# Painted blanket chest with a drawer

**Who and why**
- For homes that need bedding storage at the foot of a bed or near a wall, in a piece worth showing.
- A lift-lid chest with one drawer below, in painted country style. The front should read as a chest of drawers, with carved flowers.

**Storage**
- At least 220 litres for bedding (300 N).
- A drawer for 100 N of linen that opens 400 mm or more.
- A small lidded compartment inside for small things.

**Size and mass**
- Shut, with its key in: at most 1,300 mm long, 750 mm deep and 870 mm high, to go under a window sill.
- At least 80 mm clear below the case for cleaning.
- Two people carry it: at most 60 kg empty.

**Use**
- One person sits on the shut lid: 1,000 N at its centre.
- One hand moves the lid, with at most 50 N at its front edge. It never falls, from any angle, and stays open by itself.
- The open lid needs at most 100 mm behind the case.
- The chest withstands 100 N pulling on one drawer handle, lifting the locked lid's edge, or pushing back on the open lid's edge.

**Children**
- The lid locks by key, and can never lock by itself.
- A child shut in has air, and opens the unlocked lid with at most 50 N at its middle.

**Environment**
- Heated bedrooms, from 30% relative humidity in winter to 70% in summer. Nothing may split or jam.

**Making**
- 60 a year, at a premium price; looks and long life come before the lowest cost.
- Made by a small furniture shop with a CNC router. Its cutters leave round inside corners, and the volume pays for no press tools.

**Design reasoning**

## What the brief asks of the timber

Between 30% and 70% humidity, pine worked at 9 to 10% moisture gains or loses up to four points. That moves it about 1.1% across the grain and hardly at all along it. A wall 660 mm high therefore changes by 7 mm. This, the falling lid and the child inside decide most of the design.

| Choice | Options | Decision |
|---|---|---|
| Walls | Upright-grained ends under a level-grained front; framed panels; level grain all round | Level grain all round. Upright ends would hold front and back against up to 7 mm of movement; frames add many joints and break up the flat fields |
| Lid support | Prop; plain gas springs; friction gas springs | Friction springs. A prop can be missed, and plain springs balance the lid at only some angles |
| Lock | Self-latching; key-thrown bolt | Key-thrown bolt, since a latch could trap a child |
| Drawer runners | Metal slides; waxed wood | Waxed wood, which suits the piece and can be sawn in the shop |

## Stacking a well over a drawer

From the floor up: feet 100 mm, bottom rail 26, drawer opening 175, kickers 18, well floor 12, well 429, lid 20. That makes 780 mm. Inside the 20 mm walls the well is 1,080 x 568 x 429 mm, or 263 litres; the till takes about 7.

Two mouldings divide the front into three fields, and only the lowest is a drawer. Front and back are rebated over the ends, glued, and screwed with 4x40 screws. Pilasters and sprays hide the front ones.

## Letting pieces cross the grain

The long pieces that cross the boards are fast near one end and slide elsewhere:

- The pilasters' upper screws have 7 mm of slot either way; 477 mm x 1.1% needs 5.2.
- The lid cleats' rear pegs have 6.5 mm; 530 mm x 1.1% needs 5.8.
- The lid's front lip hangs 8 mm off the case; the lid shrinks by 6.6.
- The hinge straps are riveted near the pin and slotted for their screws.

The drawer opening grows and shrinks with the drawer front, because both have level grain.

## A lid that cannot fall

The lid weighs about 8.4 kg, which is 27 N m about its hinges, or 42 N at the front edge. One hand could lift that, but it would fall hard. Two friction gas springs act 105 mm from the hinge line when the lid is shut. Each pushes about 114 N there, so the pair gives 2 x 114 x 0.105 = 24 N m. Friction of 45 N each holds another 9 N m either way, more than the 3 N m left over.

Lifting takes (27 - 24 + 9) / 0.64 = 19 N at the edge, and 38 N from inside at the middle. Lowering is hardest from fully open, at about 33 N. The lid should stay where it is left up to about 65 degrees and rise by itself above that. Gas springs weaken with age: a sixth less push makes it 50 N from inside, and beyond a quarter less the lid begins to fall when nearly shut. The maker's tolerance and yearly loss must set when they are replaced.

Fully out, the springs stop the lid at 95 degrees. A 100 N push at its edge then puts about 520 N in each: (64 + 3) N m / 0.064 m / 2. One spring stands on the left end and the other on the till's wall, which is therefore 20 mm thick.

Long straps run under the lid. Cranked leaves are screwed to the back's broad inner face, not into its edge.

## A lock that needs a hand on the key

A hollow key turns on a pin and slides a 4 mm steel bolt 10 mm sideways into a catch under the lid. The bit can carry it almost 9 mm, and a humped leaf spring snaps it the rest of the way. If the bolt is out when the lid comes down, the catch lands on it and cannot engage.

A 100 N lift at the locked lid's edge puts about 110 N on the bolt. The catch's eye allows 7 mm of lid movement either way, and the front is relieved 5 mm behind it. Two 30 mm holes in the back give air. The hinge knuckles keep the back 9.7 mm off a flat wall, so the holes stay open.

## The drawer and the till

The drawer is 998 x 173 x 560 mm, with 1 mm clear each side and 2 mm above. Half-blind dovetails have round-cornered sockets that a router can cut. Guides keep it straight, kickers stop it tipping, and two stops set its front flush. A 10 mm steel pin, screwed down through the well floor and a block under it, meets the drawer's back at 405 mm; unscrewed and lifted out, it lets the drawer go. Brass rings fall back by their own weight.

The till's floor and wall sit in 5 mm housings in front and back, except that the wall's rear one is 10 mm deep. Its lid turns on two beech pins.

## Pieces, materials and processes

At 60 a year, routing and laser cutting need no tools of their own; only the key justifies a small wax die.

| Pieces | Material | Process and what it asks |
|---|---|---|
| Walls, lid, cleats, pilasters, corner blocks, drawer boards | Pine | CNC router: round inside corners, grooves at most half the thickness in the walls |
| Rails, runners, guides, kickers, stops, mouldings, till | Pine | Crosscut from planed stock, then bored, rebated, rounded or coved where needed |
| Feet | Pine | Routed profile, bored for dowels |
| Carvings | Pine | Routed with ball cutters: flat backs, no undercuts |
| Well floor, drawer bottom | Plywood, 12 and 9 mm | Cut from sheet; grooves 0.6 mm wider |
| Hinges, lock plates, catch, brackets | S235 steel, 2.5 mm | Laser, bending or curling |
| Bolt; its spring | S235, 4 mm; spring steel | Laser and slit; formed strip, soldered in |
| Posts, pins, studs | S235 | Turned, with ends for peening |
| Key | 42CrMo4 | Investment cast, bored |
| Rings, backplates; eyes | Brass C260; C360 | Bent wire, laser; turned and milled |
| Escutcheon | S235, 1.5 mm | Laser |
| Ballast bar | S235 flat bar, 100 x 10 mm | Sawn to length, drilled |

Bought: gas springs and clips, screws, nails, rivets, washers, the lock's ward pin and beech dowels.

## Order of assembly

1. Glue and screw the front to the ends; slide in the well floor and till; close with the back.
2. Add kickers, the block for the drawer's pin, the base with its feet, corner blocks, pilasters, mouldings and carvings. Glue up the lid and the drawer, then paint.
3. Screw the ballast bar under the bottom rail. Peen lock, hinges, stay fittings and the drawer's pin on the bench; fit all but the pin to case and lid.
4. Fit the pulls to the drawer, slide it in, and screw its pin down through the well floor.
5. Set on the lid, prop it open, screw the hinge leaves to the back, clip in the gas springs, and try the key.

## Check against the brief

| Target | Verdict |
|---|---|
| Size | Met: 1,170 x 663 x 784 mm, over key, knuckles and rivet heads |
| 80 mm below | Met: 87 mm, under the ballast bar's screws |
| 60 kg | To be weighed: 0.088 m³ of wood at about 510 kg/m³ is 45 kg; 2 kg of fittings and the 8 kg ballast bar make it 55 kg |
| 220 litres | Met: about 256 |
| Bedding, 300 N | Met by calculation: the floor sags under 1 mm across its 568 mm span; even doubled by creep, that stays within the 2 mm above the drawer |
| Drawer, 400 mm with 100 N | Met for travel: 405 mm; pull and stop to be tested |
| Lidded compartment | Met: 120 x 68 mm inside, the full depth of the well |
| Sitter, 1,000 N | Met by calculation: even carried by the ends alone, 270,000 / 42,300 = 6.4 MPa, against a bending strength of 16 MPa for even C16 softwood |
| Lid force 50 N, no fall | Met by calculation with new springs: 33 N at most; to be tested on the first chest |
| 100 mm behind | Met: 85 mm |
| 100 N on handle and locked lid | To be tested; the bolt sees about 42 MPa |
| 100 N back on open lid | Not shown until weighed: the empty chest's front feet lift at 109 N by calculation, but on an assumed weight of pine; it needs 43 kg without its bar. Strength to be tested |
| Child safety | Met by calculation while the springs are new: key only, two air holes, 38 N to open; the age to replace them is still to be set |
| Humidity | Not yet met, and to be tested: the sliding joints have room by calculation, but the screws of the blocks behind the pilasters must give about 1 mm, and their holes leave 0.25 mm: these must become upright slots, countersunk along their length, before release |
| Cost | Not costed |

With rear feet 45 mm in from the back, the empty chest would tip at (379 N x 0.26 m - 82 N x 0.09 m) / 1.39 m = 66 N. Feet further back are not enough alone: (379 x 0.30 - 82 x 0.05) / 1.39 = 79 N. So the rear feet meet the floor flush with the back, and an 8 kg steel bar lies under the bottom rail: (379 x 0.30 + 77 x 0.54 - 82 x 0.05) / 1.39 = 109 N. Pine varies in weight, but a chest of 43 to 52 kg without its bar keeps both this and the 60 kg.

Other trade-offs:

- The till wall's rear housing takes about 460 N of the open lid's push. A 5 mm housing would put that on some 90 mm² of pine, at 5 MPa, and pine crushes across the grain at about that. So this housing is 10 mm deep, and the wall reaches into it: 460 / 190 = 2.4 MPa.
- With friction of 0.3 the drawer needs about 53 N up to half-way, but about 130 N at 400 mm, where the kickers are loaded. That takes both handles, at about 65 N each, since one is only asked to bear 100 N. Pulled right out, a full drawer could drop 18 kg on someone's feet, so the pin stops it just past 400 mm. It hangs 15 mm into the drawer, so the linen must lie lower than that, and it must be screwed back once the drawer is in again.
- The lock has a ward and no tumbler. It keeps the lid shut, but is no safe.
- At 780 mm the lid is a perch more than a seat, and four rivet heads stand 4 mm above it.

Besides the slots in the pilasters' blocks and the springs' replacement age, three trials on the first chest hold up its release:

1. Jerk a full drawer against its stop.
2. Weigh the chest without its bar: lighter pine could use up the 9 N to spare. Outside 43 to 52 kg, the bar must be sized anew.
3. Push the empty chest's open lid with 100 N, and look at the till wall's rear housing.

design.py (build123d, millimetres) builds the pieces and their assembly, and ends with product, the parts list, where each made piece names the folder of its shop programs. Its other words: bodies: what moves as one, the first standing still; joins: how the copies of a body hold; joints: a tree, each at 0 in the pose drawn; after: joints that move first; holds_by: the pair that keeps a setting, or hand, or load; stops: copies that meet at the end of a range; loops: pins that close a linkage; followers: pushed along until they touch; order: each copy with the way it comes from, and how far; show: about six seconds of the product at work; comes_out: pulls right out; slack: loose by nature, but captive; along: threaded on before the wire is fixed; pushed: stays until it is moved on; bends: pressed aside as the other moves; carries: the load of its use; yearly: how many are made in a year; spec: the ratings, loads, sizes and flows of such a product; turn: leaves its place by turning; aside: pushed off its place meanwhile. Part 1 of 2:

FILE: design.py
"""Painted pine blanket chest: a lifting lid with a lock and two gas stays, a till, and one drawer."""
from math import asin, cos, degrees, hypot, radians, sin, tan

from build123d import *


# Case. Every wall is two level-grained boards, so all four swell together. Gaps and slots allow for 1.1% across the grain.
LENGTH, DEPTH, HEIGHT = 1170, 635, 780
X_OUT, Y_OUT = 560, 304
WALL, FIT = 20, 0.2
HALF = WALL / 2  # laps, rebates and grooves
X_IN, Y_IN, RIM = X_OUT - WALL, Y_OUT - WALL, HEIGHT - WALL
FOOT_H, SILL, HEAD, SEAM = 100, 126, 301, 425  # SILL to HEAD is the drawer's opening
MOULD_W, MOULD_T, MOULD_R, FRONT_SEAM = 26, 6, 1.5, 517
BASE_W, BASE_H, BASE_R = 12, 22, 3
FLOOR_Z, FLOOR_T, PLY_FIT = 319, 12, 0.6  # the grooves take the thickest sheet to EN 315
RAIL_W, RUNNER_W, STRIP, KICKER_W = 44, 70, 20, 30
VENT_D, VENT_Z, VENT_PITCH = 30, 715, 200  # air for a child shut in
PILOT_D, PILOT_DEPTH, SCREW_HOLE = 2.7, 15, 4.5  # for 4 mm wood screws
SLOT_L, LONG_SLOT = 12, 17
DRAWER_MID = (SILL + HEAD) / 2
CORNER_X, CORNER_PILOT, SINK_D = X_OUT - HALF, 27, 8.4  # front and back are rebated, glued and screwed to the ends
FRONT_SCREWS = (DRAWER_MID, 360, 470, 600, 730)  # heights; under the pilasters and sprays
BACK_SCREWS = (150, 255, *FRONT_SCREWS[1:])
DEEP_SCREW = 30  # 4 mm screws for the ballast bar
BALLAST_L, BALLAST_W, BALLAST_T = 1000, 100, 10  # steel under the bottom rail: keeps the empty chest from tipping when its open lid is pushed
BALLAST_BACK, BALLAST_X = 38, (-440, -220, 0, 220, 440)  # its middle lies this far behind its screws

# Pilasters and feet
PILASTER_W, PILASTER_T, PILASTER_TOP = 60, 14, 716
FLUTE_R, FLUTE_DEPTH, FLUTE_TOP = 13, 4, 688  # the flute stops under the rosette, to seat it
REED_X, REED_R = 18.5, 2.4
QUIRK_W, QUIRK_DEPTH, QUIRK_PITCH = 4.2, 4.6, 11
X_FIELD, X_PILASTER = X_OUT - PILASTER_W, X_OUT - PILASTER_W / 2
PILASTER_MID = (FOOT_H + PILASTER_TOP) / 2
FIX_HOLE, FIX_SLOT, FIX_PILOT, FIX_DEPTH = 3.4, 5.2, 2, 10  # 3 mm screws hold the pilasters from inside
FIX_X, FIX_Z = X_PILASTER - REED_X, (DRAWER_MID, PILASTER_MID, 590)
FOOT_W, TOE_W, REAR_FOOT_Y = 56, 36, 244
FRONT_FOOT = [(-14, 100, 0), (-14, 70, 35), (1, 38, 30), (-13, 12, 15), (-13, 0, 0), (42, 0, 0), (44, 22, 20), (82, 52, 45), (89, 100, 0)]
REAR_FOOT = [(60, 0, 0), (52, 40, 60), (60, 100, 0)]  # meets the floor flush with the back
DOWEL_D, DOWEL_L, DOWEL_IN = 10, 40, 30
DOWEL_HOLE, DOWEL_DEPTH = DOWEL_D + 0.1, DOWEL_L / 2 + 1
DOWEL_Y = [y + s * RAIL_W / 2 for y in (RAIL_W - Y_OUT, REAR_FOOT_Y) for s in (-1, 1)]
RUNNER_L = Y_OUT + Y_IN - RAIL_W
RUNNER_X, RUNNER_Y = X_IN + HALF - RUNNER_W / 2, Y_IN - RUNNER_L / 2
RAIL_HOLES = [(side * (X_OUT - DOWEL_IN), 0) for side in (-1, 1)]
RUNNER_HOLES = [(y - RUNNER_Y, RUNNER_X - X_OUT + DOWEL_IN) for y in DOWEL_Y[1:]]

# Lid
LID_FRONT, LID_SEAM, LID_OPEN = Y_OUT - DEPTH, -14, 95
EDGE_W, EDGE_DROP, NOSE_R, LIP_R = 22, 20, 5, 2
EDGE_GAP = 8  # behind the front moulding, for the lid to shrink
COVE_TOP, COVE_FOOT, COVE_H, COVE_R, BEAD_R = 18, 12, 12, 15, 3
X_LID = LENGTH / 2 - EDGE_W
TENON_T, TENON_L, TENON_STOP, TENON_R, GROOVE_STOP = 8, 16, 30, 7, 8
PEG_D, PEG_L, PEG_IN, PEG_Y = 4, 36, 6, 265

# Till, at the right end
TILL_X, TILL_Z, TILL_H = 400, 620, 80
TILL_T, HOUSING, TILL_R = 12, 5, 5
TILL_WALL_H, TILL_WALL_Z = TILL_H - TILL_T, TILL_Z + (TILL_H + TILL_T) / 2
TILL_L = 2 * (Y_IN + HOUSING - 0.5)
TILL_MORE = HALF - HOUSING  # the wall's rear housing is deeper, since the open lid's stay pulls on it
TILL_LID_L, TILL_OPEN = 2 * (Y_IN - 1), 95
TILL_PIN_Z = TILL_Z + TILL_H + TILL_T / 2
TILL_PIN_X = X_IN - (RIM - TILL_PIN_Z) * tan(radians(TILL_OPEN - 90)) - TILL_T / 2 / cos(radians(TILL_OPEN - 90))  # the open lid leans on the rim
TILL_PIN_D, TILL_PIN_L, TILL_PIN_IN = 6, 30, 20

# Drawer, with half-blind dovetails at all four corners
DRAWER_W, DRAWER_H = 2 * (X_FIELD - 1), HEAD - SILL - 2
DRAWER_D, SIDE_T, BOTTOM_T, BOTTOM_Z, BOTTOM_GROOVE = 560, 15, 9, 17, 6
TAILS, TAIL_PITCH = 4, 43
TAIL_W, TAIL_L, TAIL_ANGLE = 26, 12, 8
SOCKET_R, RELIEF_D = 6, 4
TAIL_T, SIDE_L, STOP_L = SIDE_T - BOTTOM_GROOVE, DRAWER_D - 2 * WALL, Y_OUT + Y_IN - DRAWER_D
TAIL_Y = [DRAWER_H / 2 + (k - (TAILS - 1) / 2) * TAIL_PITCH for k in range(TAILS)]
DRAWER_OUT, PIN_DROP, BLOCK_W = 405, 15, 60  # a pin through the well floor hangs into the drawer, and meets its back
PIN_Y, PIN_TIP = DRAWER_D - Y_OUT - WALL - DRAWER_OUT - DOWEL_D / 2, SILL + DRAWER_H - PIN_DROP
PULL_X, PULL_Z = 262, 212
PLATE_T, ROSE_R, LEAF_AT, LOBE_R, LOBE_HOLE = 1.5, 15, 21, 4.5, 2.5  # the backplate's leaves are flat
RING_R, RING_WIRE = 24, 4.5
EYE_D, EYE_R, EYE_W = 12, 5.5, 4
EYE_OUT, EYE_BASE, EYE_HOLE = 8, 2, 5.5
SPIGOT_D, SPIGOT_HOLE, SPIGOT_L = 8, 8.5, 14
TAP_D, TAP_DEPTH, TAP_DRILL, TAP_DRILL_DEPTH = 4, 10, 3.3, 13  # M4 pull screw

# Carvings: outlines by their rounded corners (x, y, radius); gouge cuts (ball, depth, from, to)
CARVING_R = 2
TIP_R, ROOT_R = 2.2, 1.7  # blunt tips and round notches
TULIP_T, TULIP_IN, TULIP = 8, 6, [(0, -6, 7), (11, 11, 20), (14, 38, 50), (28, 67, TIP_R), (0, 37, ROOT_R)]
TULIP_CUTS = [(12, 2, (0, 13), (0, 44))]
ROSETTE_T, ROSETTE_Z, PETALS, PETAL = 7, 705, 6, [(5, 9, ROOT_R), (8.5, 21, 7), (0, 30, 6), (-8.5, 21, 7)]
ROSETTE_CUTS = [(ball, depth, *[(r * sin(radians(a)), r * cos(radians(a))) for r in span])
                for ball, depth, span, turn in ((12, 1.5, (14, 19), 0), (2.5, 1, (4, 18), 30)) for a in range(turn, 360, 360 // PETALS)]
SPRAY_T, SPRAY_Z = 10, PILASTER_TOP + 8  # the stem clears the pilaster when the front shrinks
SPRAY = [(58, 0, 3), (58, 13, 3), (-15, 13, 25), (-33, -4, 30), (-64, -15, TIP_R), (-54, -23, ROOT_R), (-82, -24, 25), (-112, -8, TIP_R),
         (-86, -35, ROOT_R), (-99, -64, TIP_R), (-79, -44, 15), (-51, -38, ROOT_R), (-63, -54, TIP_R), (-14, -36, 22), (-2, -21, 10), (-2, 0, ROOT_R)]
SPRAY_CUTS = [(4, 1.8, (-62, -22), (-36, -24)), (4, 1.8, (-58, -44), (-32, -18)), (4, 1.6, (-38, -19), (2, -14)),
              (12, 1.5, (-65, -32), (-92, -35)), (12, 1.2, (-15, -25), (-38, -35)), (12, 1.5, (-10, 3), (-42, -13))]
HEART_T, HEART_Z, HEART = 4, 702, [(0, -2, 3), (18, 17, 8), (13, 30, 6), (0, 24, ROOT_R)]
HEART_CUTS = [(12, 1.2, (0, 11), (0, 16))]

# Strap hinges
IRON = 2.5  # sheet for hinges, lock and brackets
HINGE_X, HINGE_W = 340, 40
KNUCKLE_W, KNUCKLE_CLEAR, CURL, HINGE_PIN = 20, 7, 290, 5
CURL_IN = HINGE_PIN / 2 + 0.2
CURL_OUT = CURL_IN + IRON
HINGE_Y, HINGE_Z = Y_OUT + 4.5, RIM - CURL_OUT
STRAP_SCREWS, LEAF_SCREWS, NECK_W, FINIAL_D = (90, 220, 350), (20, 60, 100), 16, 24  # from the pin
CRANK_Y, CRANK_Z, LEAF_GAP = Y_IN - HINGE_Y + IRON, -CURL_OUT - IRON, KNUCKLE_W / 2 + 0.3
RECESS_W, RECESS_R, CRANK_R = 52, 4, 3
RIVET_D, RIVET_Y, ROVE_D, SQUARE_ROVE, ROVE_T = 5, 290, 15, 20, 1.2  # the heads stand on top of the lid

# Lock, measured from the key's axis and inward from the front
KEY_Z, THROW = 665, 10
LOCK_W, LOCK_LOW, LOCK_TOP, COVER_W, COVER_LOW = 132, -28, 52, 96, -18
LOCK_SCREWS = [(x, z) for x in (-57, 57) for z in (-19, 43)]
POST_D, POST_H, NECK_D, NECK_H = 10, 12.5, 6, 4.5
STAKE_D, STAKE_SINK = 4, 1
BOLT_T, BOLT_L, BOLT_LOW, BOLT_TOP = 4, 84, 10, 30
TALON_W, TALON_H = 15, 7  # the notch that takes the key's bit; the bit leaves it before the bolt meets its stop
HOOK_W, BOLT_NOSE, NOSE_Z, NOSE_H = 12, 17, 60, 8
POSTS = [(-27, 20), (27, 20), (-40, 42.8)]  # the third presses on the bolt's spring
BOLT_Y, COVER_Y = IRON + POST_H + NECK_H / 2, IRON + POST_H + NECK_H
SPRING_T, SPRING_W, SPRING_R, SOLDER_GAP = 0.8, 3.6, 3.6, 0.05
SPRING_Z, SPRING_ROOT, HUMP_L, HUMP_ANGLE = 38, 6, 8, 35
SPRING_L = SPRING_ROOT - HOOK_W / 2 - POSTS[2][0] - HUMP_L * cos(radians(HUMP_ANGLE))  # the hump is under its post at mid-throw
KEY_PIN_D, KEY_PIN_L, COLLAR_D, COLLAR_H = 3, 16, 6, 1
WARD_D, WARD_L, WARD_X, WARD_TIGHT = 3, 6, 7, 0.03
STEM_D, STEM_NECK = 6, 4.4
BIT_R, BIT_T, BIT_L, KEY_BORE = 15, 3, 15, 3.2
BOW_Y, BOW_W, BOW_H, BOW_WIRE = 72, 20, 29, 3.2  # the bow is a plain oval
KEY_OVER = 90 + degrees(asin((BOLT_LOW - BIT_T / 2) / (BIT_R - BIT_T / 2)))  # past its one turn, until the bit meets the bolt's edge
POST_STEPS = [(POST_D, POST_H), (NECK_D, NECK_H)]
KEY_PIN_STEPS = [(KEY_PIN_D - 1, 0.5, KEY_PIN_D), (KEY_PIN_D, KEY_PIN_L - 0.5), (COLLAR_D, COLLAR_H)]
KEYHOLE_PLAY, SHIELD_NAILS = 0.6, [(-15, 10), (15, 10), (0, -23)]
SHIELD = [(0, -32), (23, 10, -52), (22, 20), (0, 21, 20), (-22, 20, 20), (-23, 10), (0, -32, -52)]
NAIL_D, NAIL_L, NAIL_PILOT = 1.6, 16, 1.2
CATCH_X, CATCH_FOOT, CATCH_W, CATCH_EYE = 15, 11, 26, 18
CATCH_RIVETS, CATCH_RECESS = (-284, -250), 8
CATCH_RELIEF_R = 5  # the front is relieved behind the leg, as deep as the till's housings

# Two friction gas springs carry the lid, on the left end and on the till's wall. Fully out, they stop it
GAS_N, GAS_FRICTION, GAS_STROKE = 90, 45, 200  # each; of the shut lid's 27 N m the pair lifts 24, and holds 9 either way
GAS_D, GAS_BORE, GAS_ROD, GAS_NECK, GAS_L = 18, 16, 8, 15, 255
GAS_GUIDE, PISTON_L, GAS_EYE, GAS_EYE_T = 15, 8, 16, 8
STAY_WALLS = [(-X_IN, 1), (TILL_X, -1)]  # each wall's face, and the way into the well
PIVOT, STUD = (-78, 733), (225, TILL_WALL_Z)  # y and z, lid shut
PIVOT_D, PIVOT_L, PIVOT_TIP, BOSS_D, PIVOT_BOSS, STUD_BOSS = 8, 9, 2.5, 14, 6, 12
CLIP_GROOVE, CLIP_W, CLIP_D, CLIP_T = 6, 0.8, 12, 0.7  # for an E-clip DIN 6799 6
FLANGE_D, FLANGE_PCD = 50, 36
BRACKET_W, BRACKET_L, BRACKET_R, BRACKET_SCREWS = 64, 40, 12, [(13, -22), (13, 22), (30, 0)]
BRACKET_OUT, STAY_OUT, CLIP_OUT = STUD_BOSS - PIVOT_BOSS, IRON + STUD_BOSS + PIVOT_L / 2, IRON + STUD_BOSS + PIVOT_L + CLIP_W  # from the wall
LID_SCREWS = [(wall + way * (BRACKET_OUT + x), PIVOT[0] + y) for wall, way in STAY_WALLS for x, y in BRACKET_SCREWS]
SWUNG = Vector(0, PIVOT[0] - HINGE_Y, PIVOT[1] - HINGE_Z).rotate(Axis.X, -LID_OPEN)
STAY_WAY = Vector(0, STUD[0] - PIVOT[0], STUD[1] - PIVOT[1])
REACH_OPEN = hypot(STUD[0] - HINGE_Y - SWUNG.Y, STUD[1] - HINGE_Z - SWUNG.Z)

BELOW, ABOVE = (Align.CENTER, Align.CENTER, Align.MAX), (Align.CENTER, Align.CENTER, Align.MIN)


def patch(x0, x1, y0, y1, radius=0, mode=Mode.ADD):
    """A rectangle by its limits, in the open sketch."""
    with Locations(((x0 + x1) / 2, (y0 + y1) / 2)):
        size = abs(x1 - x0), abs(y1 - y0)
        RectangleRounded(*size, radius, mode=mode) if radius else Rectangle(*size, mode=mode)


def figure(points):
    """A face bounded by lines to (x, y) and arcs to (x, y, radius); a negative radius turns left."""
    with BuildSketch() as sketch:
        with BuildLine():
            for a, b in zip(points, points[1:] + [points[0][:2]]):
                if a[:2] != b[:2]:
                    RadiusArc(a[:2], b[:2], b[2]) if len(b) == 3 else Line(a[:2], b)
        make_face()
    return sketch.sketch


def rounded(corners):
    """A polygon with each corner (x, y, radius) rounded."""
    with BuildSketch() as sketch:
        Polygon(*[c[:2] for c in corners], align=None)
        for x, y, radius in corners:
            if radius:
                fillet(sketch.vertices().sort_by_distance((x, y))[0], radius)
    return sketch.sketch


def both_halves(corners):
    return corners + [(-x, y, radius) for x, y, radius in corners[::-1] if x]


def bar(length, width, height, holes=()):
    """A planed strip along x, standing on z = 0, bored through for dowels."""
    with BuildPart() as strip:
        Box(length, width, height, align=ABOVE)
        if holes:
            with Locations(*holes):
                Cylinder(DOWEL_HOLE / 2, height, align=ABOVE, mode=Mode.SUBTRACT)
    return strip.part


# ---- Walls. Each board lies outside down, with y up from its lower edge. Joints and inner faces

def wall_board(half_length, low, high):
    """A board glued up from strips. Its inner half laps the next board."""
    laps = [-HALF if z in (SEAM, FRONT_SEAM) else 0 for z in (low, high)]
    with BuildPart() as board:
        with BuildSketch():
            patch(-half_length, half_length, 0, high - low)
        extrude(amount=HALF)
        with BuildSketch(Plane.XY.offset(HALF)):
            patch(-half_length, half_length, laps[0], high - low + laps[1])
        extrude(amount=HALF)
    return board.part


def inside(low):
    """A board's inner face, with y the height above the floor."""
    return Plane((0, -low, WALL))


def corner_holes(low, high, heights):
    """The corner screws on the outer face of a front or back board."""
    return [(side * CORNER_X, z - low, 0) for side in (-1, 1) for z in heights if low < z < high]


def corner_pilots(low, high, side):
    """The same screws on an end board's edge: -1 the one toward the left end's front, 1 the other."""
    return [(side * (Y_IN + HALF), z - low, HALF) for z in (FRONT_SCREWS if side < 0 else BACK_SCREWS) if low < z < high]


def long_board(low, high, heights):
    """A front or back board, rebated for the ends and grooved for the floor."""
    with BuildPart() as board:
        add(wall_board(X_OUT, low, high))
        with BuildSketch(inside(low)):
            for side in (-1, 1):
                patch(side * X_IN, side * X_OUT, 0, HEIGHT)
            patch(-X_IN, X_IN, FLOOR_Z, FLOOR_Z + FLOOR_T + PLY_FIT)
        extrude(amount=-HALF, mode=Mode.SUBTRACT)
        with Locations(*[Location(p, (180, 0, 0)) for p in corner_holes(low, high, heights)]):
            CounterSinkHole(SCREW_HOLE / 2, SINK_D / 2, counter_sink_angle=90)
    return board.part


def till_housings(side):
    with BuildSketch() as housings:
        floor = TILL_Z + TILL_T / 2
        SlotArc(Edge.make_line((side * TILL_X, floor), (side * X_IN, floor)), TILL_T + FIT)
        with Locations((side * (TILL_X + WALL / 2), TILL_Z + TILL_H / 2)):
            RectangleRounded(WALL + FIT, TILL_H + FIT, TILL_R + FIT / 2)
    return housings.sketch


def keyhole(play):
    with BuildSketch() as hole:
        Circle((STEM_D + play) / 2)
        SlotArc(Edge.make_line((0, 0), (0, BIT_T / 2 - BIT_R)), BIT_T + play)
    return hole.sketch


def front_board(low, high, fix_z):
    with BuildPart() as board:
        add(long_board(low, high, FRONT_SCREWS))
        with BuildSketch(inside(low)):  # the pilasters' screws slide in these
            with Locations((-FIX_X, fix_z), (FIX_X, fix_z)):
                SlotOverall(LONG_SLOT, FIX_SLOT, rotation=90)
        extrude(amount=-WALL, mode=Mode.SUBTRACT)
    return board.part


def make_front_lower():
    return front_board(HEAD, FRONT_SEAM, FIX_Z[1])


def make_front_upper():
    face = inside(FRONT_SEAM)  # seen from the well: x runs to the chest's left
    with BuildPart() as board:
        add(front_board(FRONT_SEAM, RIM, FIX_Z[2]))
        with BuildSketch(face):
            add(till_housings(-1))
            patch(-RECESS_W / 2, RECESS_W / 2, KEY_Z + LOCK_TOP, RIM + WALL, CATCH_RELIEF_R)  # the catch moves into this as the lid swells
        extrude(amount=-HOUSING, mode=Mode.SUBTRACT)
        with BuildSketch(face):
            patch(-RECESS_W / 2, RECESS_W / 2, RIM - CATCH_RECESS, RIM + WALL, RECESS_R)
            with Locations((0, KEY_Z)):
                add(keyhole(2.4))
        extrude(amount=-WALL, mode=Mode.SUBTRACT)
        with Locations(face):
            with Locations((-TILL_PIN_X, TILL_PIN_Z)):
                Hole(TILL_PIN_D / 2 + 0.25, HALF)
            with Locations(*[(x, KEY_Z + z) for x, z in LOCK_SCREWS]):
                Hole(PILOT_D / 2, PILOT_DEPTH)
        with Locations(*[(x, KEY_Z + z - FRONT_SEAM) for x, z in SHIELD_NAILS]):
            Cylinder(NAIL_PILOT / 2, HALF, align=ABOVE, mode=Mode.SUBTRACT)
    return board.part


def make_back_lower():
    return long_board(FOOT_H, SEAM, BACK_SCREWS)


def make_back_upper():
    face = inside(SEAM)
    with BuildPart() as board:
        add(long_board(SEAM, RIM, BACK_SCREWS))
        with BuildSketch(face):
            for x in (-HINGE_X, HINGE_X):
                patch(x - RECESS_W / 2, x + RECESS_W / 2, HINGE_Z - CURL_OUT, RIM + WALL, RECESS_R)
        extrude(amount=-WALL, mode=Mode.SUBTRACT)
        recesses = [e for e in board.edges().group_by(Axis.Z)[-1] if abs(abs(e.center().X) - HINGE_X) < RECESS_W]
        fillet(recesses, CRANK_R)  # clears the hinge's crank
        with BuildSketch(face):
            add(till_housings(1))
        extrude(amount=-HOUSING, mode=Mode.SUBTRACT)
        with BuildSketch(face), Locations((TILL_X + WALL / 2, TILL_Z + TILL_H / 2)):
            RectangleRounded(WALL + FIT, TILL_H + FIT, TILL_R + FIT / 2)
        extrude(amount=-HOUSING - TILL_MORE, mode=Mode.SUBTRACT)
        with Locations(face):
            with Locations((TILL_PIN_X, TILL_PIN_Z)):
                Hole(TILL_PIN_D / 2 + 0.25, HALF)
            with Locations(*[(x, HINGE_Z - z) for x in (-HINGE_X, HINGE_X) for z in LEAF_SCREWS]):
                Hole(PILOT_D / 2, PILOT_DEPTH)
            with Locations((0, VENT_Z)), GridLocations(VENT_PITCH, 0, 2, 1):
                Hole(VENT_D / 2)
    return board.part

def end_board(low, high):
    """A board of the left end; x runs to the back."""
    with BuildPart() as board:
        add(wall_board(Y_IN + HALF, low, high))
        with BuildSketch(inside(low)):
            patch(-Y_OUT, Y_OUT, FLOOR_Z, FLOOR_Z + FLOOR_T + PLY_FIT)
            patch(-Y_OUT, Y_OUT, FOOT_H, SILL)
        extrude(amount=-HALF, mode=Mode.SUBTRACT)
        with Locations(*[Plane(p, z_dir=(side, 0, 0)) for side in (-1, 1) for p in corner_pilots(low, high, side)]):
            Hole(PILOT_D / 2, CORNER_PILOT)
    return board.part


def make_left_lower():
    return end_board(FOOT_H, SEAM)


def make_right_lower():
    return mirror(end_board(FOOT_H, SEAM), Plane.YZ)


def make_left_upper():
    with BuildPart() as board:
        add(end_board(SEAM, RIM))
        with Locations(inside(SEAM)), Locations(STUD), PolarLocations(FLANGE_PCD / 2, 3):
            Hole(PILOT_D / 2, PILOT_DEPTH)
    return board.part


def make_right_upper():
    return mirror(end_board(SEAM, RIM), Plane.YZ)


# ---- The rest of the case

def make_well_floor():
    with BuildPart() as floor:
        add(bar(2 * (X_IN + HALF - 1), 2 * (Y_IN + HALF - 1), FLOOR_T, [(0, PIN_Y)]))
        with Locations((0, PIN_Y)), PolarLocations(FLANGE_PCD / 2, 3):
            Cylinder(PILOT_D / 2, FLOOR_T, align=ABOVE, mode=Mode.SUBTRACT)
    return floor.part


def make_bottom_rail():
    with BuildPart() as rail:
        add(bar(2 * X_OUT, RAIL_W, SILL - FOOT_H, RAIL_HOLES))
        with BuildSketch():  # it laps the ends as the front does
            for side in (-1, 1):
                patch(side * (X_OUT - HALF), side * X_OUT, HALF - RAIL_W / 2, RAIL_W / 2)
        extrude(amount=SILL - FOOT_H, mode=Mode.SUBTRACT)
        with Locations(*[(x, 0) for x in BALLAST_X]):
            Cylinder(PILOT_D / 2, DEEP_SCREW - BALLAST_T + 1, align=ABOVE, mode=Mode.SUBTRACT)
    return rail.part


def make_ballast_bar():
    with BuildPart() as ballast:
        Box(BALLAST_L, BALLAST_W, BALLAST_T, align=ABOVE)
        with Locations(*[(x, -BALLAST_BACK) for x in BALLAST_X]):
            Cylinder(SCREW_HOLE / 2, BALLAST_T, align=ABOVE, mode=Mode.SUBTRACT)
    return ballast.part


def make_runner():
    return bar(RUNNER_L, RUNNER_W, SILL - FOOT_H, RUNNER_HOLES)


def make_guide():
    return bar(2 * Y_IN, X_IN - X_FIELD, STRIP)


def make_kicker():
    return bar(2 * Y_IN - 2, KICKER_W, FLOOR_Z - HEAD)


def make_stop_block():
    """Backs the well floor where the drawer's pin goes through."""
    with BuildPart() as block:
        add(bar(BLOCK_W, BLOCK_W, FLOOR_Z - HEAD, [(0, 0)]))
        with Locations((0, 0, FLOOR_Z - HEAD)), PolarLocations(FLANGE_PCD / 2, 3):
            Cylinder(PILOT_D / 2, PILOT_DEPTH - FLOOR_T, align=BELOW, mode=Mode.SUBTRACT)
    return block.part


def make_drawer_stop():
    return bar(STOP_L, STRIP, STRIP)

def make_corner_block():
    """Backs the pilaster beside the drawer. Its grain is upright, so one screw holds it to the end."""
    height = HEAD - SILL - 2
    with BuildPart() as block:
        with BuildSketch():
            patch(0, X_OUT - X_FIELD, -height / 2, height / 2)
        extrude(amount=HALF)
        with BuildSketch():
            patch(0, X_IN - X_FIELD, -height / 2, height / 2)
        extrude(amount=WALL)
        with Locations((FIX_X - X_FIELD, 0, WALL)):
            Hole(FIX_HOLE / 2)
        with Locations(Location((CORNER_X - X_FIELD, 0, 0), (180, 0, 0))):
            CounterSinkHole(SCREW_HOLE / 2, SINK_D / 2, counter_sink_angle=90)
    return block.part


def make_pilaster():
    """Has pilots under both reeds, so that it serves either side."""
    flute = Plane.XY.offset(PILASTER_T - FLUTE_DEPTH + FLUTE_R)
    with BuildPart() as pilaster:
        with BuildSketch(Plane.YZ) as section:
            patch(-PILASTER_W / 2, PILASTER_W / 2, 0, PILASTER_T)
            with Locations((-REED_X, PILASTER_T), (REED_X, PILASTER_T)), GridLocations(QUIRK_PITCH, 0, 2, 1):
                SlotOverall(2 * QUIRK_DEPTH, QUIRK_W, rotation=90, mode=Mode.SUBTRACT)
            fillet([v for v in section.vertices().group_by(Axis.Y)[-1] if abs(abs(v.X) - REED_X) < QUIRK_PITCH / 2], REED_R)
        extrude(amount=(PILASTER_TOP - FOOT_H) / 2, both=True)
        with BuildSketch(flute):
            SlotArc(Edge.make_line((-PILASTER_MID, 0), (FLUTE_TOP - PILASTER_MID, 0)), 2 * FLUTE_R)
            split(bisect_by=Plane.XZ)
        revolve(axis=Axis(flute.origin, (1, 0, 0)), mode=Mode.SUBTRACT)
        with Locations(*[(z - PILASTER_MID, y) for z in FIX_Z for y in (-REED_X, REED_X)]):
            Cylinder(FIX_PILOT / 2, FIX_DEPTH, align=ABOVE, mode=Mode.SUBTRACT)
        with Locations((ROSETTE_Z - PILASTER_MID, 0, PILASTER_T)):
            Hole(NAIL_PILOT / 2, FIX_DEPTH)
    return pilaster.part


def make_dividing_moulding():
    with BuildPart() as moulding:
        add(bar(2 * (X_FIELD - FIT), MOULD_W, MOULD_T))
        fillet(moulding.edges().filter_by(Axis.X).group_by(Axis.Z)[-1], MOULD_R)
    return moulding.part


def make_base_moulding():
    with BuildPart() as moulding:
        add(bar(2 * Y_OUT, BASE_H, BASE_W))
        fillet(moulding.edges().filter_by(Axis.X).group_by(Axis.Z)[-1], BASE_R)
    return moulding.part


def foot(profile, dowels):
    """Lies on its outer face, y up from the floor; the inner face tapers to the toe."""
    with BuildPart() as block:
        with BuildSketch():
            add(rounded(profile))
        extrude(amount=FOOT_W)
        split(bisect_by=Plane((0, 0, TOE_W), z_dir=(0, TOE_W - FOOT_W, FOOT_H)), keep=Keep.BOTTOM)
        with Locations(*[Plane((x, FOOT_H, DOWEL_IN), z_dir=(0, 1, 0)) for x in dowels]):
            Hole(DOWEL_HOLE / 2, DOWEL_DEPTH)
    return block.part


def make_left_foot():
    return foot(FRONT_FOOT, [y + Y_OUT for y in DOWEL_Y[:2]])


def make_right_foot():
    return mirror(make_left_foot(), Plane.YZ)


def make_rear_foot():
    return foot(both_halves(REAR_FOOT), [y - REAR_FOOT_Y for y in DOWEL_Y[2:]])


# ---- Lid. z = 0 is its underside.

def lid_edge():
    """The moulded edge's section, outward from the cleat's inner face."""
    with BuildSketch() as section:
        add(figure([(0, -EDGE_DROP), (COVE_FOOT, -EDGE_DROP), (COVE_FOOT, -COVE_H), (COVE_TOP, 0, COVE_R), (EDGE_W, 0), (EDGE_W, WALL), (0, WALL)]))
        for corner, radius in (((EDGE_W, WALL), NOSE_R), ((EDGE_W, 0), LIP_R), ((COVE_FOOT, -EDGE_DROP), BEAD_R)):
            fillet(section.vertices().sort_by_distance(corner)[0], radius)
    return section.sketch


def lid_board(y0, y1, tenon_from, peg_y, peg_slot):
    """A board glued up from strips, with a tongue for each cleat and the holes of the ironwork."""
    rivets = [(x, RIVET_Y) for x in (-HINGE_X, HINGE_X)] + [(0, y) for y in CATCH_RIVETS]
    pilots = [(x, HINGE_Y - y) for x in (-HINGE_X, HINGE_X) for y in STRAP_SCREWS] + LID_SCREWS
    with BuildPart() as board:
        with BuildSketch():
            patch(-X_LID, X_LID, y0, y1)
        extrude(amount=WALL)
        with BuildSketch(Plane.XY.offset(HALF)) as tongues:
            patch(-X_LID, X_LID, y0, y1)
            patch(-X_LID - TENON_L, X_LID + TENON_L, tenon_from, y1)
            if tenon_from > y0:
                fillet([v for v in tongues.vertices().group_by(Axis.Y)[1] if abs(v.X) < X_LID + 1], TENON_R)
            with Locations((-X_LID - PEG_IN, peg_y), (X_LID + PEG_IN, peg_y)):
                SlotOverall(peg_slot, PEG_D + FIT, rotation=90, mode=Mode.SUBTRACT) if peg_slot else Circle(PEG_D / 2 + 0.05, mode=Mode.SUBTRACT)
        extrude(amount=TENON_T / 2, both=True)
        for points, diameter, depth in ((rivets, RIVET_D + FIT, WALL), (pilots, PILOT_D, PILOT_DEPTH)):
            with Locations(*[p for p in points if y0 < p[1] < y1]):
                Cylinder(diameter / 2, depth, align=ABOVE, mode=Mode.SUBTRACT)
    return board.part


def make_lid_front():
    with BuildPart() as board:
        add(lid_board(LID_FRONT, LID_SEAM + HALF, LID_FRONT + TENON_STOP, -PEG_Y, 0))
        with BuildSketch(Plane.XY.offset(WALL)):
            patch(-LENGTH / 2, LENGTH / 2, LID_SEAM, LID_SEAM + HALF)
        extrude(amount=-HALF, mode=Mode.SUBTRACT)
        for edge, radius in ((-1, NOSE_R), (0, LIP_R)):
            fillet(board.faces().sort_by(Axis.Y)[0].edges().sort_by(Axis.Z)[edge], radius)
    return board.part


def make_lid_rear():
    with BuildPart() as board:
        add(lid_board(LID_SEAM, Y_OUT, LID_SEAM, PEG_Y, LONG_SLOT))  # slotted: the boards swell along the cleats
        with BuildSketch():
            patch(-LENGTH / 2, LENGTH / 2, LID_SEAM, LID_SEAM + HALF)
        extrude(amount=HALF, mode=Mode.SUBTRACT)
    return board.part


FRONT_EDGE = Plane((0, LID_FRONT + EDGE_W, 0), x_dir=(0, -1, 0), z_dir=(-1, 0, 0))


def make_right_cleat():
    with BuildPart() as cleat:
        with BuildSketch(Plane.XZ.offset(-Y_OUT)):
            add(lid_edge())
        extrude(amount=DEPTH)
        with BuildSketch(FRONT_EDGE):  # the moulding returns across the front end
            add(lid_edge())
            patch(-DEPTH, 0, -EDGE_DROP, WALL)
        extrude(amount=-EDGE_W, mode=Mode.INTERSECT)
        with BuildSketch(Plane.YZ):
            SlotArc(Edge.make_line((LID_FRONT + GROOVE_STOP + TENON_T / 2, HALF), (Y_OUT + TENON_T, HALF)), TENON_T + FIT)
        extrude(amount=TENON_L + 0.5, mode=Mode.SUBTRACT)
        with Locations((PEG_IN, -PEG_Y, -EDGE_DROP), (PEG_IN, PEG_Y, -EDGE_DROP)):
            Cylinder(PEG_D / 2 + 0.05, PEG_L + 0.5, align=ABOVE, mode=Mode.SUBTRACT)
    return cleat.part


def make_left_cleat():
    return mirror(make_right_cleat(), Plane.YZ)


def make_lid_moulding():
    with BuildPart() as moulding:
        with BuildSketch(Plane.YZ.rotated((0, 0, 180))):
            add(lid_edge())
            patch(Y_OUT + EDGE_GAP + LID_FRONT + EDGE_W, COVE_TOP - 2, -EDGE_DROP, 0, mode=Mode.INTERSECT)
        extrude(amount=X_LID - FIT, both=True)
    return moulding.part


# ---- Till

def make_till_floor():
    return bar(TILL_L, X_IN - TILL_X - 2, TILL_T)


def make_till_wall():
    """As thick as the case, since it carries a stay; its top fills the housings' round corners."""
    with BuildPart() as wall:
        add(bar(TILL_L + TILL_MORE, TILL_WALL_H, WALL))
        fillet(wall.edges().filter_by(Axis.X).group_by(Axis.Y)[-1], TILL_R)
        with Locations((STUD[0] - TILL_MORE / 2, 0)), PolarLocations(FLANGE_PCD / 2, 3):
            Cylinder(PILOT_D / 2, PILOT_DEPTH, align=ABOVE, mode=Mode.SUBTRACT)
    return wall.part


def make_till_lid():
    """Its pins lie on the x axis."""
    with BuildPart() as lid:
        with BuildSketch(Plane.YZ):
            SlotArc(Edge.make_line((0, 0), (TILL_PIN_X - TILL_X, 0)), TILL_T)
        extrude(amount=TILL_LID_L / 2, both=True)
        with Locations(*[Plane((side * TILL_LID_L / 2, 0, 0), z_dir=(side, 0, 0)) for side in (-1, 1)]):
            Hole(TILL_PIN_D / 2 + 0.05, TILL_PIN_IN + 1)
    return lid.part


# ---- Drawer. Its boards lie outside down, y up from the lower edge.

def make_drawer_back():
    with BuildPart() as board:
        with BuildSketch():
            patch(-DRAWER_W / 2, DRAWER_W / 2, 0, DRAWER_H)
        extrude(amount=WALL)
        with BuildSketch(Plane.XY.offset(WALL - TAIL_L - FIT)):
            with Locations(*[(side * DRAWER_W / 2, y) for side in (-1, 1) for y in TAIL_Y]):
                RectangleRounded(2 * SIDE_T, TAIL_W + FIT, SOCKET_R)
        extrude(amount=TAIL_L + FIT, taper=TAIL_ANGLE, mode=Mode.SUBTRACT)
        with BuildSketch(Plane.XY.offset(WALL)):
            patch(-DRAWER_W / 2, DRAWER_W / 2, BOTTOM_Z, BOTTOM_Z + BOTTOM_T + PLY_FIT)
        extrude(amount=-BOTTOM_GROOVE, mode=Mode.SUBTRACT)
    return board.part


def make_drawer_front():
    with BuildPart() as board:
        add(make_drawer_back())
        with Locations((-PULL_X, PULL_Z - SILL, WALL), (PULL_X, PULL_Z - SILL, WALL)):
            Hole(SPIGOT_HOLE / 2)
    return board.part


def make_drawer_side():
    root = TAIL_W / 2 - TAIL_L * tan(radians(TAIL_ANGLE))
    with BuildPart() as board:
        with BuildSketch():
            patch(-SIDE_L / 2, SIDE_L / 2, 0, DRAWER_H)
        extrude(amount=SIDE_T)
        with BuildSketch():
            for side in (-1, 1):
                with Locations(*[Location((side * (SIDE_L + TAIL_L) / 2, y), side * 90) for y in TAIL_Y]):
                    Trapezoid(TAIL_W, TAIL_L, 90 - TAIL_ANGLE)
        extrude(amount=TAIL_T)
        with Locations(*[(x * SIDE_L / 2, y + s * root, SIDE_T) for x in (-1, 1) for y in TAIL_Y for s in (-1, 1)]):
            Hole(RELIEF_D / 2)  # lets the sockets' square edges seat
        with BuildSketch(Plane.XY.offset(SIDE_T)):
            patch(-SIDE_L / 2, SIDE_L / 2, BOTTOM_Z, BOTTOM_Z + BOTTOM_T + PLY_FIT)
        extrude(amount=-BOTTOM_GROOVE, mode=Mode.SUBTRACT)
    return board.part


def make_drawer_bottom():
    return bar(DRAWER_W - 2 * TAIL_T - 1, SIDE_L + 2 * BOTTOM_GROOVE - 1, BOTTOM_T)


# ---- Carvings

def carving(outline, thickness, cuts):
    """A flat-backed ornament with blunt tips, a rounded edge and gouged hollows."""
    with BuildPart() as ornament:
        with BuildSketch():
            add(rounded(outline))
        extrude(amount=thickness)
        fillet(ornament.edges().group_by(Axis.Z)[-1], CARVING_R)
        for ball, depth, start, end in cuts:
            way = Vector(end) - Vector(start)
            plane = Plane((*start, thickness - depth + ball / 2), x_dir=way, z_dir=(0, 0, 1))
            with BuildSketch(plane):
                SlotArc(Edge.make_line((0, 0), (way.length, 0)), ball)
                split(bisect_by=Plane.XZ)
            revolve(axis=Axis(plane.origin, way), mode=Mode.SUBTRACT)
    return ornament.part


def make_tulip():
    return carving(both_halves(TULIP), TULIP_T, TULIP_CUTS)


def make_rosette():
    petals = [(*tuple(Vector(x, y).rotate(Axis.Z, k * 360 / PETALS))[:2], radius) for k in range(PETALS) for x, y, radius in PETAL]
    with BuildPart() as rosette:
        add(carving(petals, ROSETTE_T, ROSETTE_CUTS))
        Hole(NAIL_PILOT / 2)
    return rosette.part


def make_right_spray():
    return carving(SPRAY, SPRAY_T, SPRAY_CUTS)


def make_left_spray():
    return mirror(make_right_spray(), Plane.YZ)


def make_heart():
    return carving(both_halves(HEART), HEART_T, HEART_CUTS)


# ---- Ring pulls and escutcheon

def make_backplate():
    """A cross of four pierced trefoil leaves."""
    with BuildPart() as plate:
        with BuildSketch():
            Circle(ROSE_R)
            with PolarLocations(LEAF_AT, 4):
                SlotOverall(4 * LOBE_R, 2 * LOBE_R)
                with GridLocations(0, 2 * LOBE_R - 1, 1, 2):
                    Circle(LOBE_R)
                    Circle(LOBE_HOLE / 2, mode=Mode.SUBTRACT)
            Circle(SPIGOT_HOLE / 2, mode=Mode.SUBTRACT)
        extrude(amount=PLATE_T)
    return plate.part


def make_eye():
    with BuildPart() as eye:
        Cylinder(EYE_D / 2, EYE_OUT + EYE_D / 2, align=ABOVE)
        fillet(eye.edges().sort_by(Axis.Z)[-1], EYE_R)
        with Locations((0, 0, EYE_BASE)), GridLocations(EYE_W + EYE_D, 0, 2, 1):
            Box(EYE_D, EYE_D, 2 * EYE_D, align=ABOVE, mode=Mode.SUBTRACT)
        Cylinder(SPIGOT_D / 2, SPIGOT_L, align=BELOW)
        with Locations(Plane((0, 0, -SPIGOT_L), z_dir=(0, 0, -1))):
            CounterBoreHole(TAP_DRILL / 2, TAP_D / 2, TAP_DEPTH, TAP_DRILL_DEPTH)
        with Locations(Plane.YZ), Locations((0, EYE_OUT)):
            Hole(EYE_HOLE / 2)
    return eye.part


def make_ring():
    with BuildPart() as ring:
        with BuildSketch(Plane.YZ), Locations((RING_R, 0)):
            Circle(RING_WIRE / 2)
        revolve(axis=Axis.Z)
    return ring.part


def make_escutcheon():
    with BuildPart() as shield:
        with BuildSketch() as plan:
            add(figure(SHIELD))
            fillet(plan.vertices(), 1)
            add(keyhole(KEYHOLE_PLAY), mode=Mode.SUBTRACT)
            with Locations(*SHIELD_NAILS):
                Circle((NAIL_D + FIT) / 2, mode=Mode.SUBTRACT)
        extrude(amount=PLATE_T)
    return shield.part

# ---- Hinges. The pin lies on the x axis.

def make_hinge_strap():
    tip = STRAP_SCREWS[-1]
    with BuildPart() as strap:
        with BuildSketch(Plane.XY.offset(CURL_IN)):
            patch(-KNUCKLE_W / 2, KNUCKLE_W / 2, 0, -KNUCKLE_CLEAR)
            Polygon((HINGE_W / 2, -KNUCKLE_CLEAR), (-HINGE_W / 2, -KNUCKLE_CLEAR), (-NECK_W / 2, -tip), (NECK_W / 2, -tip), align=None)
            with Locations((0, -tip)):
                Circle(FINIAL_D / 2)
            with Locations(*[(0, -y) for y in STRAP_SCREWS]):  # slotted: the lid swells along the strap
                SlotOverall(SLOT_L, SCREW_HOLE, rotation=90, mode=Mode.SUBTRACT)
            with Locations((0, RIVET_Y - HINGE_Y)):
                Circle((RIVET_D + FIT) / 2, mode=Mode.SUBTRACT)
        extrude(amount=IRON)
        with BuildSketch(Plane.XZ):
            patch(-KNUCKLE_W / 2, KNUCKLE_W / 2, CURL_IN, CURL_OUT)
        revolve(axis=Axis((0, 0, 0), (-1, 0, 0)), revolution_arc=CURL)
    return strap.part


def make_hinge_leaf():
    tip = LEAF_SCREWS[-1]
    with BuildPart() as leaf:
        with BuildSketch(Plane.XY.offset(-CURL_OUT)):
            patch(-HINGE_W / 2, HINGE_W / 2, CRANK_Y, 0)
            patch(-LEAF_GAP, LEAF_GAP, -KNUCKLE_CLEAR, 0, mode=Mode.SUBTRACT)
        extrude(amount=IRON)
        with BuildSketch(Plane.XZ):
            for side in (-1, 1):
                patch(side * LEAF_GAP, side * HINGE_W / 2, -CURL_OUT, -CURL_IN)
        revolve(axis=Axis.X, revolution_arc=CURL)
        revolve(leaf.faces().sort_by(Axis.Y)[0], Axis((0, CRANK_Y, CRANK_Z), (1, 0, 0)), 90)
        with BuildSketch(Plane.XZ.offset(IRON - CRANK_Y)):
            half = [(HINGE_W / 2, CRANK_Z), (HINGE_W / 2, -LEAF_SCREWS[0]), (NECK_W / 2, -tip)]
            Polygon(*[(-x, z) for x, z in half], *half[::-1], align=None)
            with Locations((0, -tip)):
                Circle(FINIAL_D / 2)
            with Locations(*[(0, -z) for z in LEAF_SCREWS]):
                Circle(SCREW_HOLE / 2, mode=Mode.SUBTRACT)
        extrude(amount=IRON)
    return leaf.part


# ---- Lock. Its flat pieces lie as seen from the front, with the key on the z axis.

def stud(steps, z=0):
    """A turned piece along z, by its steps of (diameter, length) or (diameter, length, end diameter)."""
    points = [(0, z)]
    for diameter, length, *end in steps:
        points += [(diameter / 2, z), ((end or [diameter])[0] / 2, z + length)]
        z += length
    with BuildPart() as turned:
        with BuildSketch(Plane.XZ):
            add(figure(points + [(0, z)]))
        revolve(axis=Axis.Z)
    return turned.part


def staked(diameter):
    """A tenon through sheet iron, peened flush into a countersink."""
    return [(diameter, IRON - STAKE_SINK), (diameter, STAKE_SINK, diameter + 2 * STAKE_SINK)]


def make_lock_plate():
    with BuildPart() as plate:
        with BuildSketch():
            patch(-LOCK_W / 2, LOCK_W / 2, LOCK_LOW, LOCK_TOP, 6)
            add(keyhole(KEYHOLE_PLAY), mode=Mode.SUBTRACT)
            with Locations(*LOCK_SCREWS):
                Circle(SCREW_HOLE / 2, mode=Mode.SUBTRACT)
        extrude(amount=-IRON)
        with Locations(*POSTS):
            CounterSinkHole(STAKE_D / 2, STAKE_D / 2 + STAKE_SINK, counter_sink_angle=90)
    return plate.part


def make_lock_cover():
    with BuildPart() as cover:
        with BuildSketch():
            patch(-COVER_W / 2, COVER_W / 2, COVER_LOW, LOCK_TOP - 1, 6)
        extrude(amount=-IRON)
        for points, diameter in ((POSTS, STAKE_D), ([(0, 0)], KEY_PIN_D)):
            with Locations(*[Location((x, y, -IRON), (180, 0, 0)) for x, y in points]):
                CounterSinkHole(diameter / 2, diameter / 2 + STAKE_SINK, counter_sink_angle=90)
        with Locations((WARD_X, 0)):
            Hole((WARD_D - WARD_TIGHT) / 2)
    return cover.part


def make_lock_post():
    foot_end = [(STAKE_D + 2 * STAKE_SINK, STAKE_SINK, STAKE_D), (STAKE_D, IRON - STAKE_SINK)]
    return stud(foot_end + POST_STEPS + staked(STAKE_D))


def make_key_pin():
    return stud(KEY_PIN_STEPS + staked(KEY_PIN_D))

def make_bolt():
    """Drawn at mid-throw."""
    with BuildPart() as bolt:
        with BuildSketch() as plan:
            patch(-BOLT_L / 2, BOLT_L / 2, BOLT_LOW, BOLT_TOP, 2)
            patch(-HOOK_W / 2, HOOK_W / 2, BOLT_TOP, NOSE_Z)
            patch(-HOOK_W / 2, BOLT_NOSE, NOSE_Z, NOSE_Z + NOSE_H)
            chamfer(plan.vertices().filter_by_position(Axis.X, BOLT_NOSE - 1, BOLT_NOSE + 1), 1.5)
            patch(-TALON_W / 2, TALON_W / 2, 0, BOLT_LOW + TALON_H, 2, mode=Mode.SUBTRACT)
            with Locations(*POSTS[:2]):
                SlotCenterToCenter(THROW - 0.3, NECK_D + 0.3, mode=Mode.SUBTRACT)
            patch(-HOOK_W / 2, SPRING_ROOT - HOOK_W / 2, SPRING_Z - SOLDER_GAP, SPRING_Z + SPRING_T + SOLDER_GAP, mode=Mode.SUBTRACT)
        extrude(amount=BOLT_T / 2, both=True)
    return bolt.part


def make_bolt_spring():
    """Its hump snaps past the third post, and keeps the bolt at either end. The root is at the origin."""
    run, rise = HUMP_L * cos(radians(HUMP_ANGLE)), HUMP_L * sin(radians(HUMP_ANGLE))
    with BuildPart() as spring:
        with BuildSketch():
            with BuildLine():
                FilletPolyline((0, 0), (-SPRING_L, 0), (-SPRING_L - run, rise), (-SPRING_L - 2 * run, 0), radius=SPRING_R)
            trace(line_width=SPRING_T)
        extrude(amount=SPRING_W / 2, both=True)
    return spring.part


def make_key():
    """A hollow key along z from its tip, with the bit toward -y."""
    neck, r = BOW_Y - BOW_W / 2, STEM_D / 2
    with BuildPart() as key:
        with BuildSketch(Plane.XZ):  # the stem, with two beads
            beads = [point for z in (neck - 13, neck - 7.5) for point in ((r, z), (r, z + 3, -2))]
            add(figure([(0, 0), (r, 0), *beads, (STEM_NECK / 2, neck - 3), (STEM_NECK / 2, neck + 2), (0, neck + 4, -2.5)]))
        revolve(axis=Axis.Z)
        with BuildSketch(Plane.YZ.offset(-BOW_WIRE / 2)), Locations((0, BOW_Y)):
            SlotOverall(BOW_H + BOW_WIRE, BOW_W + BOW_WIRE)
            SlotOverall(BOW_H - BOW_WIRE, BOW_W - BOW_WIRE, mode=Mode.SUBTRACT)
        bow = extrude(amount=BOW_WIRE, mode=Mode.PRIVATE)
        add(bow.fillet(BOW_WIRE / 2 - 0.2, bow.edges().group_by(Axis.X)[0] + bow.edges().group_by(Axis.X)[-1]))
        with BuildSketch():
            SlotArc(Edge.make_line((0, 0), (0, BIT_T / 2 - BIT_R)), BIT_T)
        extrude(amount=BIT_L)
        with Locations((0, -WARD_X)):
            Box(STEM_D, WARD_D + 1.2, WARD_L - IRON - COLLAR_H + 0.6, align=ABOVE, mode=Mode.SUBTRACT)
        Cylinder(KEY_BORE / 2, KEY_PIN_L + 1, align=ABOVE, mode=Mode.SUBTRACT)
    return key.part


def angle_iron(foot_plan, leg_plan):
    """A foot under z = 0 that reaches along +x, and a leg hanging at x = 0 to IRON; both end at the bend."""
    with BuildPart() as iron:
        extrude(foot_plan, -IRON)
        width = leg_plan.bounding_box()
        with BuildSketch(Plane.YZ.offset(2 * IRON)):
            patch(width.min.X, width.max.X, -IRON, 0)
        revolve(axis=Axis((2 * IRON, 0, -2 * IRON), (0, -1, 0)), revolution_arc=90)
        extrude(Plane.YZ * leg_plan, IRON)
    return iron.part


def make_catch():
    """Its eye is long, since it moves with the lid's width."""
    rivets, eye = [BOLT_Y - Y_IN - y for y in CATCH_RIVETS], KEY_Z + NOSE_Z - RIM
    with BuildSketch() as foot_plan:
        patch(2 * IRON, CATCH_X + IRON + CATCH_FOOT, rivets[1] - CATCH_FOOT, rivets[0] + CATCH_FOOT)
        with Locations(*[(CATCH_X + IRON, y) for y in rivets]):
            Circle((RIVET_D + FIT) / 2, mode=Mode.SUBTRACT)
    with BuildSketch() as leg_plan:
        patch(-CATCH_W / 2, CATCH_W / 2, eye - 7, -2 * IRON)
        fillet(leg_plan.vertices().group_by(Axis.Y)[0], 4)
        patch(-CATCH_EYE / 2, CATCH_EYE / 2, eye - 1, eye + NOSE_H + 2, 1, mode=Mode.SUBTRACT)
    return angle_iron(foot_plan.sketch, leg_plan.sketch)


# ---- Fittings of the stays

def make_stay_bracket():
    with BuildSketch() as foot_plan:
        patch(2 * IRON, BRACKET_L, -BRACKET_W / 2, BRACKET_W / 2)
        fillet(foot_plan.vertices().group_by(Axis.X)[-1], 6)
        with Locations(*BRACKET_SCREWS):
            Circle(SCREW_HOLE / 2, mode=Mode.SUBTRACT)
    with BuildSketch() as leg_plan:
        patch(-BRACKET_W / 2, BRACKET_W / 2, PIVOT[1] - RIM - BRACKET_R, -2 * IRON)
        fillet(leg_plan.vertices().group_by(Axis.Y)[0], BRACKET_R)
    with BuildPart() as bracket:
        add(angle_iron(foot_plan.sketch, leg_plan.sketch))
        with Locations(Plane((0, 0, PIVOT[1] - RIM), z_dir=(-1, 0, 0))):
            CounterSinkHole(NECK_D / 2, NECK_D / 2 + STAKE_SINK, counter_sink_angle=90)
    return bracket.part


def make_stay_plate():
    with BuildPart() as plate:
        Cylinder(FLANGE_D / 2, IRON, align=ABOVE)
        with PolarLocations(FLANGE_PCD / 2, 3):
            Hole(SCREW_HOLE / 2)
        with Locations(Rot(180, 0, 0)):
            CounterSinkHole(NECK_D / 2, NECK_D / 2 + STAKE_SINK, counter_sink_angle=90)
    return plate.part


def stay_pin(boss):
    """The steps of a pin for a gas spring's eye, from its tip."""
    return [(PIVOT_D - 1, 0.5, PIVOT_D), (PIVOT_D, PIVOT_TIP - 0.5), (CLIP_GROOVE, CLIP_W), (PIVOT_D, PIVOT_L), (BOSS_D, boss)]


def make_stay_pivot():
    return stud(stay_pin(PIVOT_BOSS) + staked(NECK_D))


def make_stay_stud():
    return stud(stay_pin(STUD_BOSS) + staked(NECK_D))


def make_drawer_pin():
    """Stops the drawer. It hangs from a plate like the stays'."""
    return stud([(DOWEL_D - 2, 1, DOWEL_D), (DOWEL_D, FLOOR_Z + FLOOR_T - PIN_TIP - 1)] + staked(NECK_D))


# ---- Bought parts

def washer(bore, outside, thickness, square=False):
    with BuildPart() as ring:
        Box(outside, outside, thickness, align=ABOVE) if square else Cylinder(outside / 2, thickness, align=ABOVE)
        Hole(bore / 2)
    return ring.part


def e_clip():
    with BuildPart() as clip:
        add(washer(CLIP_GROOVE, CLIP_D, CLIP_T))
        with BuildSketch():
            patch(0, CLIP_D, -0.42 * CLIP_GROOVE, 0.42 * CLIP_GROOVE)
        extrude(amount=CLIP_T, mode=Mode.SUBTRACT)
    return clip.part


def gas_half(steps, hollow=()):
    """A gas spring's tube or rod along z, from its eye on the x axis."""
    with BuildPart() as half:
        add(stud(steps))
        if hollow:
            add(stud(hollow, GAS_NECK + 5), mode=Mode.SUBTRACT)
        with Locations(Plane.YZ):
            Cylinder(GAS_EYE / 2, GAS_EYE_T)
            Hole((PIVOT_D + FIT) / 2)
    return half.part


def round_head(diameter, length, head, height, point=0, slot=False, second_head=False):
    """A screw, nail or rivet with its shank along -z."""
    dome = [(head / 2, 0), (0, height, -(head ** 2 / 4 + height ** 2) / (2 * height))]
    with BuildPart() as fastener:
        with BuildSketch(Plane.XZ):
            add(figure([(0, -length), (0.2 if point else diameter / 2, -length), (diameter / 2, point - length), (diameter / 2, 0)] + dome))
            if second_head:
                with Locations((0, -length)):
                    add(mirror(figure([(0, 0)] + dome), Plane.XZ, mode=Mode.PRIVATE))
        revolve(axis=Axis.Z)
        if slot:
            with Locations((0, 0, height / 2)):
                Box(head, diameter / 4, height, align=ABOVE, mode=Mode.SUBTRACT)
    return fastener.part


def dowel(diameter, length):
    return stud([(diameter - 1, 0.5, diameter), (diameter, length - 1), (diameter, 0.5, diameter - 1)])


def at(x, y, z, normal=(0, 0, 1), along=(1, 0, 0), turn=0):
    """A place whose z points along normal and whose x along `along`, turned about its z."""
    return Location(Plane((x, y, z), x_dir=along, z_dir=normal)) * Rot(0, 0, turn)


X, Y, Z = Vector(1, 0, 0), Vector(0, 1, 0), Vector(0, 0, 1)
SIDES = (-1, 1)
LOCK = at(0, -Y_IN, KEY_Z, -Y)
EYE_Y, RIVET_GRIP = -Y_OUT - PLATE_T - EYE_OUT, ROVE_T + WALL + IRON
RIVETS = [(x * HINGE_X, RIVET_Y) for x in SIDES] + [(0, y) for y in CATCH_RIVETS]

if __name__ == "__main__":
    screw, long_screw = round_head(4, 16, 8, 2.8, 4, slot=True), round_head(3, 30, 6, 2.1, 3, slot=True)
    deep_screw = round_head(4, DEEP_SCREW, 8, 2.8, 4, slot=True)
    nail, pan_screw = round_head(NAIL_D, NAIL_L, 4, 1.2, 2), stud([(4, 16), (8, 3.1)], -16)
    wide_washer, corner_screw = washer(4.3, 20, 1.5), stud([(0.3, 4.8, 4), (4, 33.2), (4, 2, 8)], -40)
